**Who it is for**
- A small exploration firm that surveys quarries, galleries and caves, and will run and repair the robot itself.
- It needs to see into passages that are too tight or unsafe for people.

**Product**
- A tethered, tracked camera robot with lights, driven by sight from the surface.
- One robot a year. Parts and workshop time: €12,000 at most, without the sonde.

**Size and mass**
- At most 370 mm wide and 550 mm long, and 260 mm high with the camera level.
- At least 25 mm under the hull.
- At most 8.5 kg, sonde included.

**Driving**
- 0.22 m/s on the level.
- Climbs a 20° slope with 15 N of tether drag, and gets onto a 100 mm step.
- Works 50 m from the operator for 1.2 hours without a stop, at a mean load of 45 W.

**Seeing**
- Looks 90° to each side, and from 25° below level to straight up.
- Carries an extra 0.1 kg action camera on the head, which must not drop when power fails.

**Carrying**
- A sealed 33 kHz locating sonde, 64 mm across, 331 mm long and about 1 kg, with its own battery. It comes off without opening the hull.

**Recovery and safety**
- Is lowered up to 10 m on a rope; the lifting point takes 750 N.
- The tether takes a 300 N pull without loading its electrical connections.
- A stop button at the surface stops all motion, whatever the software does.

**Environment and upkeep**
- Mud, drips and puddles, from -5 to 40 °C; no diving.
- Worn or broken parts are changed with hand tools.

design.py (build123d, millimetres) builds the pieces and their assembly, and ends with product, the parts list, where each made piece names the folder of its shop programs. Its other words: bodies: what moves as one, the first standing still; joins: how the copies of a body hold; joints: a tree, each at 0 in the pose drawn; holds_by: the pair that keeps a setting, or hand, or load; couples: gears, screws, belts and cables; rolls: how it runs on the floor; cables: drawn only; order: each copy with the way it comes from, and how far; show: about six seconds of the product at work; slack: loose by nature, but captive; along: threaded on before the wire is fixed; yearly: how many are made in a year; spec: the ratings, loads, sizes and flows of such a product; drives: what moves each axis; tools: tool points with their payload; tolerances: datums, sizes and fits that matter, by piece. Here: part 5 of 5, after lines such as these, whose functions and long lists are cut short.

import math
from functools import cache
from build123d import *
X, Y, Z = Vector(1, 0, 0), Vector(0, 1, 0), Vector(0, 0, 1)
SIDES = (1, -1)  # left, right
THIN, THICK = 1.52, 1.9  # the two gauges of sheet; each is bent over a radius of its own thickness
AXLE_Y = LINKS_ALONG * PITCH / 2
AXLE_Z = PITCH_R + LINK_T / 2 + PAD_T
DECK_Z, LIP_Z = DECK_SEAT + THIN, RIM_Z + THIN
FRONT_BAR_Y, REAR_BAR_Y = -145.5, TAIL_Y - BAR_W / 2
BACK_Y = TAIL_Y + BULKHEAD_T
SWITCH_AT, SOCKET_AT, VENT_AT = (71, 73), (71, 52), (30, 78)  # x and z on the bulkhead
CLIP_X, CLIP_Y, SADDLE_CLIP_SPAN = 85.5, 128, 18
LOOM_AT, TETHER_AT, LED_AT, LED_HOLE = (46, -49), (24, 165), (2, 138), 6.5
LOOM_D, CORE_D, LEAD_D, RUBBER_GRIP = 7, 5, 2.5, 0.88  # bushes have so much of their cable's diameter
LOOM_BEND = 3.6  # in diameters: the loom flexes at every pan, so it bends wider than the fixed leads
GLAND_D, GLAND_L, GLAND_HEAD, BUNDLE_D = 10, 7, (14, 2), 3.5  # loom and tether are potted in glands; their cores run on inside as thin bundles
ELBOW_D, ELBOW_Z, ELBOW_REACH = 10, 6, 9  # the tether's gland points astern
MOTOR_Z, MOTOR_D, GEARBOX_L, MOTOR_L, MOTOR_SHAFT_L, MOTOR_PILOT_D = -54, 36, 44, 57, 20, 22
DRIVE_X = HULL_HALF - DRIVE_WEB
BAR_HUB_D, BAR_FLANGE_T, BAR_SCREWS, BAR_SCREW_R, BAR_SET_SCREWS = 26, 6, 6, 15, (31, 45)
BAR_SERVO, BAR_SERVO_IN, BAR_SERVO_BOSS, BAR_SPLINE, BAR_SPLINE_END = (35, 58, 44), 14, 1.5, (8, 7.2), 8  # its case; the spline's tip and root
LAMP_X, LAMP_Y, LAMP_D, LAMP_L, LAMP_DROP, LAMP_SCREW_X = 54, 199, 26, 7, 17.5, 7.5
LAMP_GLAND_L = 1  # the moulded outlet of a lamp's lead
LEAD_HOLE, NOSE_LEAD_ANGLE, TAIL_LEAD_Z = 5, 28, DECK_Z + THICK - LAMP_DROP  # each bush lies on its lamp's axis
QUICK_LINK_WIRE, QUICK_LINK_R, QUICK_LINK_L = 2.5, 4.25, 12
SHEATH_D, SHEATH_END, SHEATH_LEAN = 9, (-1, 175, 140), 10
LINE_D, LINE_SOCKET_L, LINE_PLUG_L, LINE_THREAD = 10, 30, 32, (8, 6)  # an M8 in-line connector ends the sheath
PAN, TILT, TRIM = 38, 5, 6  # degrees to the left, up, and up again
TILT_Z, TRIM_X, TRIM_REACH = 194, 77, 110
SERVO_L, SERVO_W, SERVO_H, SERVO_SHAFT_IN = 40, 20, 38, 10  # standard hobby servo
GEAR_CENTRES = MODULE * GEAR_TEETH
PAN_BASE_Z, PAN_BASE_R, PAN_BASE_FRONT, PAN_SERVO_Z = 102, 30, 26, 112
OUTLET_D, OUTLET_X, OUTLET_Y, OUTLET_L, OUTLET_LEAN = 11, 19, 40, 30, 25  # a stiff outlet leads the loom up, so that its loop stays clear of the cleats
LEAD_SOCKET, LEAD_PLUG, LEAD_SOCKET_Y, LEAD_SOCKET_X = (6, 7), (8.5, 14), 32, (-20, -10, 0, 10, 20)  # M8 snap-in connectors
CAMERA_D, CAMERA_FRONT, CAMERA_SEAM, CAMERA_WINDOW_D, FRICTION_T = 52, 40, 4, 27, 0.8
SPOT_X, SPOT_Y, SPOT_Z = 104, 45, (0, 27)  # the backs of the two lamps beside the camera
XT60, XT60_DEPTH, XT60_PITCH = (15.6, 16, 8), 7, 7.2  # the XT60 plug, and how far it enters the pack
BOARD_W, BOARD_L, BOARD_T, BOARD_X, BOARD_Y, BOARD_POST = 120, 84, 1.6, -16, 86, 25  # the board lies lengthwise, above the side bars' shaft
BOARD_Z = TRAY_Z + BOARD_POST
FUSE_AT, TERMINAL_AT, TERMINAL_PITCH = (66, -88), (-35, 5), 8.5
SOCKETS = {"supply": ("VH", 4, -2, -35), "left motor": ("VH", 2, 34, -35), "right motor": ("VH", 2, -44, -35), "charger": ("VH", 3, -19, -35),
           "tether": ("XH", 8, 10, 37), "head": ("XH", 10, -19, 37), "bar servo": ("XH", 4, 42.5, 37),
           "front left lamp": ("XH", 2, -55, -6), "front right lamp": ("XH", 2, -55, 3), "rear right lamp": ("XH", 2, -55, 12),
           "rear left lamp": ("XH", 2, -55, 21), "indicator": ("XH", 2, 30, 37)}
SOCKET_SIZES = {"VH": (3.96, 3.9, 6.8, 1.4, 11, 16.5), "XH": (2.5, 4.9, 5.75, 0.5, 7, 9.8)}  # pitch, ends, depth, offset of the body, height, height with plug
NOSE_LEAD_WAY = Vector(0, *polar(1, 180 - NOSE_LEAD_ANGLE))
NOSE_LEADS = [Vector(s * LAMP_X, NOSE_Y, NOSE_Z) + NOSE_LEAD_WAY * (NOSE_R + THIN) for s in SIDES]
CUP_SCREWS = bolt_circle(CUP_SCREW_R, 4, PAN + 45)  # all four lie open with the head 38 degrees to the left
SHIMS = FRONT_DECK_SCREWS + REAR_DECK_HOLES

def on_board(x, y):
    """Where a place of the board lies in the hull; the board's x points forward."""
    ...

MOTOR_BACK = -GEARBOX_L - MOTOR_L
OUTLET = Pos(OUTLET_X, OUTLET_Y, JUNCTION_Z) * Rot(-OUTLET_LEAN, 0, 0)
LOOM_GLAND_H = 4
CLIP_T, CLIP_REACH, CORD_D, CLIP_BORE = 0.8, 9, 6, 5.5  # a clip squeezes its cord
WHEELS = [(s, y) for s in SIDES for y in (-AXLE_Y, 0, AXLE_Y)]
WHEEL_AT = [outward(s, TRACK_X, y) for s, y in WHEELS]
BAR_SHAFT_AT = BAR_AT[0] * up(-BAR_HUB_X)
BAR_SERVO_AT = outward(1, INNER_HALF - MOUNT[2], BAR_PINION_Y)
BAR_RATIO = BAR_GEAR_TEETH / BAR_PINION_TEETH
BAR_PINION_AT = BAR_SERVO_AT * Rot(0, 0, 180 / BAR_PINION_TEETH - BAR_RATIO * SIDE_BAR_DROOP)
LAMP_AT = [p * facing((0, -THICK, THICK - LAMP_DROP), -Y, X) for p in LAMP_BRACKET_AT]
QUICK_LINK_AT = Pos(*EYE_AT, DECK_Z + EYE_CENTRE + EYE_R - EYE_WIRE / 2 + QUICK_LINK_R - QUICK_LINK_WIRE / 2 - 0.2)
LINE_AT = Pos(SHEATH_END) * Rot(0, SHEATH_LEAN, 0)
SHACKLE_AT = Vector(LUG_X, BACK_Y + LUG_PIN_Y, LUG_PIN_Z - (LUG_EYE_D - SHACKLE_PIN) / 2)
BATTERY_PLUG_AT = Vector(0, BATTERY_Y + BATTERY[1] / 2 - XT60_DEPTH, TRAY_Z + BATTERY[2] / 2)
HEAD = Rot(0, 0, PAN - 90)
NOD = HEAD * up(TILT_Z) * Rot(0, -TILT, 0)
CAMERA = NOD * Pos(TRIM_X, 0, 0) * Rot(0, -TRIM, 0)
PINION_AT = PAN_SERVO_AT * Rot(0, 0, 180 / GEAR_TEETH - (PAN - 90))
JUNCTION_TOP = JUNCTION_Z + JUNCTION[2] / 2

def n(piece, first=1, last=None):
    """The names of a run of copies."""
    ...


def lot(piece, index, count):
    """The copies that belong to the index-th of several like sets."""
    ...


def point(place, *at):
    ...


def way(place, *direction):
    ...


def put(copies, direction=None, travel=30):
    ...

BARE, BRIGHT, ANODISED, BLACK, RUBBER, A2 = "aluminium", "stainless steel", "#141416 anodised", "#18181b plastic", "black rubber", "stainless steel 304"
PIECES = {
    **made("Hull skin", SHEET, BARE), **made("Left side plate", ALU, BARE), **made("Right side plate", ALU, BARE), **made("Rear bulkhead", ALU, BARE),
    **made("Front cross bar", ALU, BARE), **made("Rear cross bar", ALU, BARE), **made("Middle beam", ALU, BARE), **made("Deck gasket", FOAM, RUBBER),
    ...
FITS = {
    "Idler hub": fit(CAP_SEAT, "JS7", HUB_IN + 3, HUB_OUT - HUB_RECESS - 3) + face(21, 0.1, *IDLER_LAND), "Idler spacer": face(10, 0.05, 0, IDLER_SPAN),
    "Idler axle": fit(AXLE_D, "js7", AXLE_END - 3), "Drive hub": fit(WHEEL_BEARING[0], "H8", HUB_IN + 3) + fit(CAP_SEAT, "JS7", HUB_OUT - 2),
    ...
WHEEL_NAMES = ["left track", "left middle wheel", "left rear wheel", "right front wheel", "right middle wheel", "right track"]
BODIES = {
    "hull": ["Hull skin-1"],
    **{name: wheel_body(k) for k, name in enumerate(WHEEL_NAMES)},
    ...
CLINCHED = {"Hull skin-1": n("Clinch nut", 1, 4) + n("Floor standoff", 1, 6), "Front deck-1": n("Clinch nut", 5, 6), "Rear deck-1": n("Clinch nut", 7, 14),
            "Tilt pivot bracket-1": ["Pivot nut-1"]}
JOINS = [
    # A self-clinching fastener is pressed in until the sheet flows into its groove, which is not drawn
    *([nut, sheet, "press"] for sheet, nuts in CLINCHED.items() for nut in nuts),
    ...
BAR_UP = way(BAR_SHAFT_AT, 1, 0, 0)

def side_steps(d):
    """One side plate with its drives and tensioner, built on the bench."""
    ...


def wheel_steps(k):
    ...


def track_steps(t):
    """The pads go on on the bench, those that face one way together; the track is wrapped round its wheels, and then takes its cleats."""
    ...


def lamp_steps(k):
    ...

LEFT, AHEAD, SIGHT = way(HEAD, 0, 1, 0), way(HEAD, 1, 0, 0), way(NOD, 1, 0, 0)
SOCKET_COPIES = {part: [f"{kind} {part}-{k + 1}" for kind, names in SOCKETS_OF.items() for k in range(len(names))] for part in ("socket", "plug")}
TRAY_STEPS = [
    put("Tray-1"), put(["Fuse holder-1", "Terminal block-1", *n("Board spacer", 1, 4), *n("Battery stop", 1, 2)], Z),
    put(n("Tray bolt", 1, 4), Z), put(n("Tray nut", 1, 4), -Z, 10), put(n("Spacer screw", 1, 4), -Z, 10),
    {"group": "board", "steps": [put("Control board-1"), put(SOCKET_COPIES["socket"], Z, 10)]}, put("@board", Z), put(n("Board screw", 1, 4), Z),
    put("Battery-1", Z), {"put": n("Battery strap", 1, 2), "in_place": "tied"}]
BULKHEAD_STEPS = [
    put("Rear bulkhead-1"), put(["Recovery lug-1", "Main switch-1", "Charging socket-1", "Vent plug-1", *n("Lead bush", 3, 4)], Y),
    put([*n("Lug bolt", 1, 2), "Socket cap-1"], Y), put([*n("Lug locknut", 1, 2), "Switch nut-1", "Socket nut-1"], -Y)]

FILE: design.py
FRONT_DECK_STEPS = [
    put("Front deck-1"), put(CLINCHED["Front deck-1"], -Z, 10), put("Loom gland-1", Z, 10), put("Gland nut-1", -Z, 10),
    {"group": "canister", "steps": [put("Canister tube-1"), put("Canister dome-1", -Y, 10), put("Canister cap-1", Y, 10)]}, put("@canister", Z),
    put(n("Canister screw", 1, 2), -Z, 10)]
REAR_DECK_STEPS = [put("Rear deck-1"), put(CLINCHED["Rear deck-1"], -Z, 10), put(["Tether gland-1", "Deck plug-1", "LED holder-1"], Z, 10),
                   put(["Gland nut-2", "Deck plug nut-1", "Indicator LED-1"], -Z, 15)]
PAN_BASE_STEPS = [
    put("Pan base-1"), put(["Pan bearing inner ring-1", "Pan bearing outer ring-1"], -Z, 10), put("Pan spacer-1", Z),
    put(["Pan bearing inner ring-2", "Pan bearing outer ring-2"], Z), put("Gear lid-1", Z), put("Pan spindle-1", Z, 50), put("Pan O-ring-1", -Z, 20)]
PAN_SERVO_STEPS = [put(["Pan servo-1", "Pan servo heat sink-1", "Pan servo output-1"]), put("Pan pinion-1", -Z, 10), put("Pinion washer-1", -Z, 10),
                   put("Spline screw-1", -Z, 10)]
PAN_YOKE_STEPS = [
    put("Pan yoke-1"), {"group": "pivot", "steps": [put("Tilt pivot bracket-1"), put("Pivot nut-1", -LEFT, 5)]}, put("@pivot", Z),
    put("Tilt servo bracket-1", Z), put(n("Foot screw", 1, 4), Z, 70), put(n("Head nut", 1, 4), -Z, 55),
    put("Head junction-1", LEFT, 10), put(n("Junction screw", 1, 2), LEFT), put(n("Head nut", 5, 6), -LEFT, 10)]
TILT_STEPS = [
    put("Tilt yoke-1"), put("Pivot bush-1", LEFT, 10), put("Camera bracket-1", SIGHT, 10), put("Camera bolt-1", -SIGHT, 45),
    put(["Camera washer-1", "Foot screw-5"], SIGHT, 50), put("Camera locknut-1", SIGHT, 50), put("Head nut-7", -SIGHT, 50),
    {"group": "spot", "steps": [put("Spot bracket-1"), *(put([f"Camera lamp-{k}", f"Camera lamp lens-{k}"], SIGHT, 10) for k in (1, 2)),
                                put(n("Lamp screw", 9, 12), -SIGHT, 10)]},
    put("@spot", LEFT), put(n("Foot screw", 6, 7), LEFT, 12), put(n("Head nut", 8, 9), -LEFT, 7),
    {"group": "camera", "steps": [put(["Camera-1", "Camera window-1"]), put("Friction washer-1", LEFT, 5), put("Friction washer-2", -LEFT, 5)]},
    put("@camera", SIGHT, 60), put("Trim screw-1", LEFT, 12), put("Trim screw-2", -LEFT, 10)]
HEAD_STEPS = [
    put("Pan cup-1"), put("Cup O-ring-1", -Z, 45),
    {"group": "pan base", "steps": PAN_BASE_STEPS}, put("@pan base", Z), put("Spindle screw-1", Z, 45), put("Servo gasket-1", Z),
    {"group": "pan servo", "steps": PAN_SERVO_STEPS}, put("@pan servo", Z), put(n("Pan servo screw", 1, 4), Z, 40),
    {"group": "pan yoke", "steps": PAN_YOKE_STEPS}, put("@pan yoke", Z, 60), put(n("Yoke screw", 1, 2), LEFT, 10), put(n("Yoke screw", 3, 4), -LEFT, 10),
    put(["Tilt servo-1", "Tilt servo output-1"], -LEFT, 45), put(n("Servo nut bar", 1, 2), AHEAD), put(n("Tilt servo screw", 1, 4), -LEFT),
    put("Servo horn-1", -LEFT, 10),
    {"group": "tilt", "steps": TILT_STEPS}, put("@tilt", SIGHT, 35), put(n("Horn screw", 1, 4) + ["Spline screw-2"], -LEFT, 10), put("Brake washer-1", Z),
    put("Disc spring-1", LEFT, 10), put("Disc spring-2", LEFT, 10), put("Pivot sleeve-1", LEFT, 12), put("Pivot screw-1", LEFT, 15), put(n("Lead plug", 1, 5), Z, 12)]

ORDER = [
    put("Hull skin-1"), put(n("Floor standoff", 1, 6), -Z, 10), put(n("Clinch nut", 1, 4), -Z, 10), put(n("Lead bush", 1, 2), NOSE_LEAD_WAY, 10),
    {"group": "tray", "steps": TRAY_STEPS}, put("@tray", Z, 70), put(n("Tray screw", 1, 6), Z, 70),
    # The side bars' shaft comes with the left plate and passes under the board; the right plate slides over it, and the seals follow on a sleeve
    *(step for d, s in enumerate(SIDES) for step in ({"group": f"side {d + 1}", "steps": side_steps(d)}, put(f"@side {d + 1}", s * X, 270))),
    put(n("Floor screw", 1, 8), -Z, 10), put(n("Deck screw", 1, 2), Z, 10), *(put(f"Bar seal-{d + 1}", s * X, 65) for d, s in enumerate(SIDES)),
    {"put": ["Front cross bar-1"], "path": [[0, 10, 0], [0, 0, 30]]}, put(["Middle beam-1", "Rear cross bar-1"], Z),
    put(n("Frame screw", 1, 4), X), put(n("Frame screw", 5, 8), -X),
    {"group": "bulkhead", "steps": BULKHEAD_STEPS}, put("@bulkhead", Y, 40), put(n("Bulkhead screw", 1, 8), Y), put(n("Floor screw", 9, 11), -Z, 10),
    put("Shackle bow-1", Z), put("Shackle pin-1", -X, 30), put("Shackle nut-1", X, 7), *(step for k in (0, 1) for step in lamp_steps(k)),
    *(step for k in range(len(WHEELS)) for step in wheel_steps(k)),
    put(n("Hub key", 1, 2), BAR_UP, 10),
    *(step for d, s in enumerate(SIDES) for step in (put(f"Bar hub-{d + 1}", s * X, 60), put(lot("Hub set screw", d, 2), BAR_UP, 15))),
    # Each track is closed by its last pin
    *track_steps(0), *track_steps(1),
    # The tension is set before the hub caps go in
    *(step for d, s in enumerate(SIDES) for step in (put(lot("Hub cap", d, 3), s * X, 10), put(f"Side bar-{d + 1}", s * X),
                                                     put(lot("Bar screw", d, BAR_SCREWS), s * X))),
    # Each lead is threaded through its hole or bush before its crimped contacts are clicked into their housing
    put(["Fuse-1", *SOCKET_COPIES["plug"]], Z, 50), put([*n("Deck shim", 1, len(SHIMS)), "Eye shim-1"], Z, 10), put("Deck gasket-1", Z, 40),
    {"group": "rear deck", "steps": REAR_DECK_STEPS}, put("@rear deck", Z, 50), put([*n("Deck screw", 11, 18), "Blanking screw-1", "Tether eye-1"], Z, 40),
    *(step for k in (2, 3) for step in lamp_steps(k)),
    # With the sonde untied, the front deck lifts off the battery, its plug and the fuse
    {"put": ["Battery plug-1"], "path": [[0, 8, 0], [0, 0, 20], [0, -10, 0], [0, 0, 40]]},
    {"group": "front deck", "steps": FRONT_DECK_STEPS}, put("@front deck", Z, 50),
    put(n("Deck screw", 3, 10), Z, 40), put([*n("Cable clip", 1, 2), "Saddle clip-1", "Nose strip-1", *n("Sonde saddle", 1, 3)], Z),
    put(n("Clip screw", 1, 4) + n("Saddle screw", 1, 6), Z),
    # The head is built on the bench, and goes on and comes off whole
    {"group": "head", "steps": HEAD_STEPS}, put("@head", Z, 50),
    *({"put": [f"Cup screw-{k + 1}"], "path": [Z * 10.5, AHEAD * math.copysign(25, AHEAD.dot(Vector(*at)))]} for k, at in enumerate(CUP_SCREWS)),
    {"put": ["Quick link-1"], "in_place": "opened"},
    {"group": "line", "steps": [put("Line socket-1"), put("Line plug-1", way(LINE_AT, 0, 0, 1), 10)]}, put("@line", Z),
    {"put": ["Sonde body-1", "Sonde cap-1", "Sonde tip-1"], "path": [[0, 0, 20], [-40, 0, 40]]}, {"put": n("Cable tie", 1, 3), "in_place": "tied"},
]


def cable(d, finish, *corners, bend=3.4):
    """A run from corner to corner, each with the body that holds it; every bend has a radius of so many diameters where there is room."""
    bodies, points = [c[0] for c in corners], [Vector(c[1]) for c in corners]
    legs = [b - a for a, b in zip(points, points[1:])]
    need = [0, *(bend * d * math.tan(math.radians(a.get_angle(b)) / 2) for a, b in zip(legs, legs[1:])), 0]
    room = [min(1, leg.length / (a + b)) if a + b else 1 for leg, a, b in zip(legs, need, need[1:])]
    through = [[bodies[0], points[0], legs[0].normalized()]]
    for k in range(1, len(legs)):
        reach, before, after = need[k] * min(room[k - 1], room[k]), legs[k - 1].normalized(), legs[k].normalized()
        through += [[bodies[k], points[k] - before * reach, before], [bodies[k], points[k] + after * reach, after]]
    through.append([bodies[-1], points[-1], legs[-1].normalized()])
    kept = [row for row, last in zip(through, [None, *through]) if last is None or (row[1] - last[1]).length > 0.5]
    return {"d": d, "finish": finish, "through": [[body, [round(v, 2) for v in at], [round(v, 3) for v in heading]] for body, at, heading in kept]}


def slack(first, second):
    """One cable from two runs; between them it hangs free, and follows a joint."""
    return {**first, "through": first["through"] + second["through"]}


def on(body, *points):
    place = {"hull": Pos(), "pan": HEAD, "tilt": NOD, "camera": CAMERA}[body]
    return [(body, point(place, *p)) for p in points]


def wire(colour, *points, d=2.4):
    return cable(d, f"{colour} plastic", *on("hull", *points))


def plugged(name, rise, pin=0):
    """Where a lead leaves its plug, and the corner above it."""
    series, _, x, y = SOCKETS[name]
    pitch, *_, height = SOCKET_SIZES[series]
    return [(*on_board(x + pin * pitch / 2, y), z) for z in (BOARD_Z + BOARD_T + height, rise)]


def power_lead(name, pin, lane):
    """A lead that rises from its plug, and crosses under the deck to its lane beside the board."""
    plug, corner = plugged(name, DECK_RUN_Z, pin)
    return [plug, corner, (lane, corner[1], DECK_RUN_Z)]


def terminal(k, side, y):
    """A way of the terminal block (-1 minus, 0 fused plus, 1 switched plus), its front (-1) or rear (1) screw, and the corner at y."""
    x = TERMINAL_AT[0] + k * TERMINAL_PITCH
    return [(x, TERMINAL_AT[1] + side * 8, WIRE_Z), (x, y, WIRE_Z)]


def front_lamp_lead(k):
    """It leaves the lamp along its axis, and turns where that meets the axis of the bush."""
    mouth, gland = NOSE_LEADS[k], point(LAMP_AT[k], 0, 0, -LAMP_GLAND_L)
    corner = mouth + NOSE_LEAD_WAY * (gland.Z - mouth.Z) / NOSE_LEAD_WAY.Z
    return [tuple(gland), tuple(corner), tuple(mouth - NOSE_LEAD_WAY * 8), (mouth.X, -165, 82)]


def rear_lamp_lead(s):
    return [(s * LAMP_X, LAMP_Y + THICK - LAMP_GLAND_L, TAIL_LEAD_Z), (s * LAMP_X, 176, TAIL_LEAD_Z)]


def lead_plug(k, rise=2):
    """A point above a plug of the head junction, and where the lead enters it."""
    return on("pan", *[(LEAD_SOCKET_X[k], LEAD_SOCKET_Y, JUNCTION_TOP + LEAD_PLUG[1] + z) for z in (rise, 0)])


def tilting_lead(d, finish, k, *corners):
    return slack(cable(d, finish, *corners), cable(d, finish, *lead_plug(k)))


WIRE_Z, PLUG_BACK, MOTOR_TAG_X = BATTERY_PLUG_AT.Z, BATTERY_PLUG_AT.Y + XT60[1], -MOTOR_Z - MOTOR_BACK + 4 - DRIVE_X
TAG_HIGH, TAG_LOW, FUSE_FRONT, FUSE_REAR = AXLE_Z + 12.5, AXLE_Z - 12.5, FUSE_AT[1] - 13, FUSE_AT[1] + 13
DECK_RUN_Z, TRAY_RUN_Z = 94, 47  # leads cross the side bars' shaft well above or below it
CLIP_LOOP_Z, GLAND_END = CORD_D / 2 + CLIP_T, DECK_Z - GLAND_L
CORD = [(CLIP_X + 5, CLIP_Y + CLIP_REACH, DECK_Z + CLIP_LOOP_Z), (CLIP_X - 12, CLIP_Y + CLIP_REACH, DECK_Z + CLIP_LOOP_Z), (52, 148, 114), (19, 153, 116),
        (11, REAR_BAR_Y - SADDLE_CLIP_SPAN / 2, DECK_Z + CORD_D / 2)]
LINE_END, LINK_TOP = point(LINE_AT, 0, 0, LINE_SOCKET_L + LINE_PLUG_L), point(QUICK_LINK_AT, 0, 0, QUICK_LINK_L + QUICK_LINK_R)
BREAKOUT = point(LINE_AT, 0, 0, LINE_SOCKET_L + LINE_PLUG_L + 15)
TETHER_SHEATH = [BREAKOUT, (16, 175, 232), (28, 175, 260), (30, 175, 300), (41, 175, 327)]
ELBOW_END = Vector(TETHER_AT[0], TETHER_AT[1] + ELBOW_REACH, DECK_Z + ELBOW_Z)
BAR_SERVO_LEAD = point(BAR_SERVO_AT, BAR_SERVO[0] / 2, 30, -15)

# Rails    11.1 V, 10 A fuse: battery > fuse > terminal block > main switch > terminal block > board.
#          11.1 V behind a 3 A resettable fuse on the board, for the thin leads of lamps and camera.
#          11.1 V behind a 3.5 A resettable fuse and a high-side switch on the board, for the side bars' servo.
#          6 V, 5 A: step-down converter on the board, for both servos.   5 V, 0.1 A: regulator on the board, for the logic.
# Charger  socket > 3 A fuse and diode on the board > fused way of the terminal block; the diode keeps the socket's pin dead.
# Motors   each on a DRV8874 bridge limited to 3.2 A, by a pair of 1 mm2 to its VH plug; the bridges brake by shorting them.
#          Each bridge reports its current to the controller, which allows more than the rated 1.7 A for two seconds only.
# Servos   pan and tilt: 6 V, ground and a pulse output each, through the head loom and the junction; their potentiometers are inside them.
#          Side bars: its 11.1 V, ground and the RS-485 pair, by a four-core lead; its encoder and its current limit, set to 3 A, are inside it.
# Camera   11.1 V, ground and video through the head loom; the video passes over the board into the tether.
# Lamps    front, rear and camera pairs: 0.55 A a pair, each pair on a low-side MOSFET, by two-core leads.   Indicator: 5 V through a resistor.
# Tether   RS-485 pair, video coax, and the loop of the stop button at the surface; an open loop brakes both motors and switches all three
#          servos off, whatever the controller does: that reads the loop through 10k, and cannot hold it down.
# The controller's program and the desk at the surface are not part of this design, and only the tether's last 0.2 m of 50 is drawn
CABLES = [
    wire("red", (XT60_PITCH / 2, PLUG_BACK, WIRE_Z), (XT60_PITCH / 2, -36, WIRE_Z), (FUSE_AT[0], -36, WIRE_Z), (FUSE_AT[0], FUSE_REAR, WIRE_Z)),
    wire("black", (-XT60_PITCH / 2, PLUG_BACK, WIRE_Z), (-XT60_PITCH / 2, -36, WIRE_Z), *terminal(-1, -1, -36)[::-1]),
    wire("red", (FUSE_AT[0], FUSE_FRONT, WIRE_Z), (FUSE_AT[0], -117, WIRE_Z), (84, -117, WIRE_Z), (84, -22, WIRE_Z), *terminal(0, -1, -22)[::-1]),
    *(wire("red", *terminal(k, 1, 22), (TERMINAL_AT[0] + k * TERMINAL_PITCH, 45, TRAY_RUN_Z), (TERMINAL_AT[0] + k * TERMINAL_PITCH, 129 - 3 * k, TRAY_RUN_Z),
           (50, 129 - 3 * k, TRAY_RUN_Z), (SWITCH_AT[0] + 4, 129 - 3 * k, 62 + 4 * k), (SWITCH_AT[0] + 4, 156, SWITCH_AT[1] - 3 + 6 * k),
           (SWITCH_AT[0] + 4, BACK_Y - 22, SWITCH_AT[1] - 3 + 6 * k)) for k in (0, 1)),
    wire("red", *power_lead("supply", 1, -70), (-70, 56, 72), (-64, -15, 62), (-50, -15, 62), *terminal(1, -1, -15)[::-1]),
    wire("black", *power_lead("supply", -1, -73), (-73, 58, 72), (-73, 24, 60), *terminal(-1, 1, 24)[::-1]),
    wire("red", *power_lead("charger", 2, -77), (-77, 84, 74), (-77, 58, 68), (-77, 38, 58), (-45, 38, 58), (TERMINAL_AT[0] - 2.5, 28, WIRE_Z + 3),
         (TERMINAL_AT[0] - 2.5, TERMINAL_AT[1] + 8, WIRE_Z)),
    *(wire(colour, *power_lead("charger", pin, -76 - 1.5 * pin), (-76 - 1.5 * pin, 134.5 - pin, 70), (-60, 134.5 - pin, 55 - pin),
           (SOCKET_AT[0] + 1.5 + 1.5 * pin, 134.5 - pin, 55 - pin), (SOCKET_AT[0] + 1.5 + 1.5 * pin, BACK_Y - 13, SOCKET_AT[1]))
      for colour, pin in (("red", -2), ("black", 0))),
    wire("red", *power_lead("left motor", -1, -84), (-84, 0, 76), (-72, -30, 74), (-72, -AXLE_Y, TAG_HIGH), (-MOTOR_TAG_X, -AXLE_Y, TAG_HIGH)),
    wire("black", *power_lead("left motor", 1, -80), (-80, 2, 73), (-69, -30, 70), (-72, -130, 66), (-72, -AXLE_Y, TAG_LOW), (-MOTOR_TAG_X, -AXLE_Y, TAG_LOW)),
    wire("red", *power_lead("right motor", 1, 40), (70.5, 140, 84), (70.5, AXLE_Y, TAG_HIGH), (MOTOR_TAG_X, AXLE_Y, TAG_HIGH)),
    wire("black", *power_lead("right motor", -1, 38), (66, 143, 78), (66, 147, TAG_LOW), (71.5, AXLE_Y, TAG_LOW), (MOTOR_TAG_X, AXLE_Y, TAG_LOW)),
    wire("black", *front_lamp_lead(0), (LAMP_X, -110, 82), (-26, -70, 82), (-26, 30, 79), *plugged("front left lamp", 88)[::-1], d=LEAD_D),
    wire("black", *front_lamp_lead(1), (-LAMP_X, -110, 82), (-31, -70, 82), (-31, 40, 81), (-31, 110, 91), *plugged("front right lamp", 88)[::-1], d=LEAD_D),
    wire("black", *rear_lamp_lead(1), (40, 150, 86), *plugged("rear left lamp", 88)[::-1], d=LEAD_D),
    wire("black", *rear_lamp_lead(-1), (-30, 155, 86), *plugged("rear right lamp", 88)[::-1], d=LEAD_D),
    *(wire(colour, (LED_AT[0] + s, LED_AT[1], DECK_Z - 9), (LED_AT[0] + s, LED_AT[1], 85), (9 + s, 120, 83), (9 + s, 70, 83), *plugged("indicator", 84, -s)[::-1], d=1.2)
      for colour, s in (("black", 1), ("red", -1))),
    wire("black", *plugged("bar servo", 90), (40, 24, 90), BAR_SERVO_LEAD + Z * 14, BAR_SERVO_LEAD, d=3),
    # The tether's cores have slack inside, so that the rear deck lifts before they are unplugged
    wire("white", *plugged("tether", 91), (55, 76, 91), (62, 112, 84), (TETHER_AT[0] + 6, 135, 80), (*TETHER_AT, 80), (*TETHER_AT, GLAND_END), d=BUNDLE_D),
    # Outside, the white lead runs in a bight to the in-line socket; whichever way the tether pulls, the strain cord comes taut first
    cable(CORE_D, "white plastic", *on("hull", ELBOW_END, ELBOW_END + Y * 26, (-1, 196, 115), point(LINE_AT, 0, 0, -17)), ("tether end", SHEATH_END)),
    cable(SHEATH_D, RUBBER, ("tether end", LINE_END), *on("hull", *TETHER_SHEATH)),
    # The strain cord leaves the sheath beyond the plug, and is spliced round the quick link; with plug and link undone, the robot is off its tether
    cable(2.5, "black fabric", *on("hull", BREAKOUT + Y * 3, LINE_END + Y * 9, LINK_TOP + Vector(0, 3.5, 14), LINK_TOP + Vector(0, 3.5, -3), LINK_TOP + Vector(0, -3.5, -3),
                                   LINK_TOP + Vector(0, -3.5, 5), LINK_TOP + Vector(0, 3, 15))),
    cable(CORD_D, "black fabric", *on("hull", *CORD, *[(-x, y, z) for x, y, z in CORD[::-1]])),
    wire("black", *plugged("head", 91), (-4, 98, 91), (-4, 62, 88), (8, 30, 83), (LOOM_AT[0], -10, 80), (*LOOM_AT, 78), (*LOOM_AT, GLAND_END), d=BUNDLE_D),
    # The head loom stands in an arch from its gland to the junction's outlet, so that it can follow the pan
    slack(cable(LOOM_D, RUBBER, *on("hull", (*LOOM_AT, DECK_Z + LOOM_GLAND_H), (*LOOM_AT, DECK_Z + LOOM_GLAND_H + 2))),
          cable(LOOM_D, RUBBER, *on("pan", (36, 42, 141), (25, 110, 134), (22, 112, 186), point(OUTLET, 0, 0, OUTLET_L + 39), point(OUTLET, 0, 0, OUTLET_L)),
                bend=LOOM_BEND)),
    cable(3, RUBBER, *on("pan", (SERVO_L - SERVO_SHAFT_IN - GEAR_CENTRES, -4, 145), (28, -4, 145), (26, 13, 157)), *lead_plug(4, 11)),

    cable(3, RUBBER, *on("pan", (-SERVO_W / 2, 12, 169), (LEAD_SOCKET_X[0], 12, 169)), *lead_plug(0, 22)),
    tilting_lead(4, "white plastic", 1, *on("camera", (CAMERA_SEAM - CAMERA_D / 2 - 2.5, 0, -5)), *on("tilt", (53, 0, -24), (48, 52, -22), (24, 52, 0), (8, 52, 0))),
    *(tilting_lead(LEAD_D, RUBBER, 2 + k, *on("tilt", (SPOT_X - LAMP_GLAND_L, SPOT_Y, z), (SPOT_X - 12, SPOT_Y, z), (78, SPOT_Y - 3 * k, 2 + 2 * k),
                                              (10 + 6 * k, SPOT_Y - 3 * k, 2 + 2 * k))) for k, z in enumerate(SPOT_Z)),
]

product = {
    "name": "Tethered tracked cave camera robot",
    "yearly": 1,
    "pieces": PIECES,
    "bodies": BODIES,
    "joins": JOINS,
    "joints": [
        *({"name": name, "type": "hinge", "on": "hull", "moves": name, "at": place.position, "axis": X} for name, place in zip(WHEEL_NAMES, WHEEL_AT)),
        {"name": "side bars", "type": "hinge", "on": "hull", "moves": "side bars", "at": BAR_SHAFT_AT.position, "axis": X},
        {"name": "bar pinion", "type": "hinge", "on": "hull", "moves": "bar pinion", "at": BAR_PINION_AT.position, "axis": X},
        {"name": "pan", "type": "hinge", "on": "hull", "moves": "pan", "at": [0, 0, PAN_BASE_Z], "axis": Z, "range": [-90 - PAN, 90 - PAN]},
        {"name": "pan pinion", "type": "hinge", "on": "pan", "moves": "pan pinion", "at": PINION_AT.position, "axis": Z},
        # The controller's lowest tilt depends on the pan: 2 degrees above level anywhere to the right (the sonde), 28 below from straight ahead to 35 left,
        # and 18 below further left (the canister and the passing cleats); the range given is that of the joint alone
        {"name": "tilt", "type": "hinge", "on": "pan", "moves": "tilt", "at": NOD.position, "axis": -LEFT, "range": [-30 - TILT, 90 - TILT],
         "holds_by": ["Brake washer-1", "Tilt yoke-1"]},
        # The camera is set within some 30 degrees of level; the range given is where it meets its bracket
        {"name": "camera trim", "type": "hinge", "on": "tilt", "moves": "camera", "at": CAMERA.position, "axis": -LEFT,
         "range": [-TRIM_REACH - TRIM, TRIM_REACH - TRIM], "holds_by": ["Friction washer-1", "Camera bracket-1"]},
        {"name": "shackle", "type": "hinge", "on": "hull", "moves": "shackle", "at": SHACKLE_AT, "axis": X, "slack": True},
        # The tether's connector hangs in its cable
        {"name": "tether end", "type": "ball", "on": "hull", "moves": "tether end", "at": LINE_END, "axis": way(LINE_AT, 0, 0, 1), "slack": True},
    ],
    "couples": [
        *({"follows": WHEEL_NAMES[k], "drive": WHEEL_NAMES[d], "between": [f"Sprocket-{k + 1}", f"Sprocket-{d + 1}"], "belt": f"Link track-{t}"}
          for k, d, t in ((1, 0, 1), (2, 0, 1), (3, 5, 2), (4, 5, 2))),
        {"follows": "bar pinion", "drive": "side bars", "ratio": -BAR_RATIO, "between": ["Bar pinion-1", "Bar gear-1"]},
        {"follows": "pan pinion", "drive": "pan", "ratio": 1, "between": ["Pan pinion-1", "Pan spindle-1"]},
    ],
    "rolls": {"along": -Y, "wheels": [[name, f"Sprocket-{k + 1}"] for k, name in enumerate(WHEEL_NAMES)]},
    "drives": [
        *({"joint": name, "by": [f"Gearmotor-{k}", f"Gearmotor shaft-{k}"], "rated": 1.5, "peak": 4, "speed": 240}
          for k, name in ((1, "left track"), (2, "right track"))),  # 40 rpm on 11.1 V; the bridge's current limit sets the peak
        {"joint": "side bars", "by": ["Bar servo-1", "Bar servo output-1"], "rated": 3.8, "peak": 13, "speed": 60},  # the peak is that of 3 A
        {"joint": "pan", "by": ["Pan servo-1", "Pan servo output-1"], "rated": 0.7, "peak": 2, "speed": 90},
        {"joint": "tilt", "by": ["Tilt servo-1", "Tilt servo output-1"], "rated": 1.05, "peak": 3, "speed": 60},
    ],
    "tools": [{"on": "Camera-1", "at": point(CAMERA, CAMERA_FRONT, 0, 0), "payload_kg": 0.1}],  # a small action camera may ride on it
    "tolerances": {piece: {"general": "ISO 2768-mK", "features": features} for piece, features in FITS.items()},
    "cables": CABLES,
    "order": ORDER,
    "show": [
        {"light": True, "seconds": 0.3},
        {"move": {"roll": 250, "pan": -PAN, "side bars": -60}, "seconds": 1.2},
        {"move": {"pan": -60 - PAN, "tilt": 20, "side bars": -100}, "seconds": 0.8},
        {"move": {"pan": 60 - PAN, "tilt": 70, "side bars": -150}, "seconds": 1.4},
        {"move": {"pan": -PAN, "tilt": -15, "side bars": -70}, "seconds": 1.5},
        {"move": {"pan": 0, "tilt": 0, "roll": 0, "side bars": 0}, "seconds": 1.2},
    ],
    "spec": {
        "grams": 6500,
        "size": [329, 453, None], "volts": 11.1, "watts": 45, "run_hours": 1.2, "use": "outdoor, wet", "celsius": [-5, 40],
        "loads": [{"on": "Recovery lug-1", "newtons": 750, "way": Y, "at": SHACKLE_AT},  # ten times its weight, hanging on the rope
                  {"on": "Tether eye-1", "newtons": 300, "way": Y},  # twice the pull of both tracks
                  {"joint": "side bars", "newton_metres": 7.5}],  # lifting the nose
    },
}
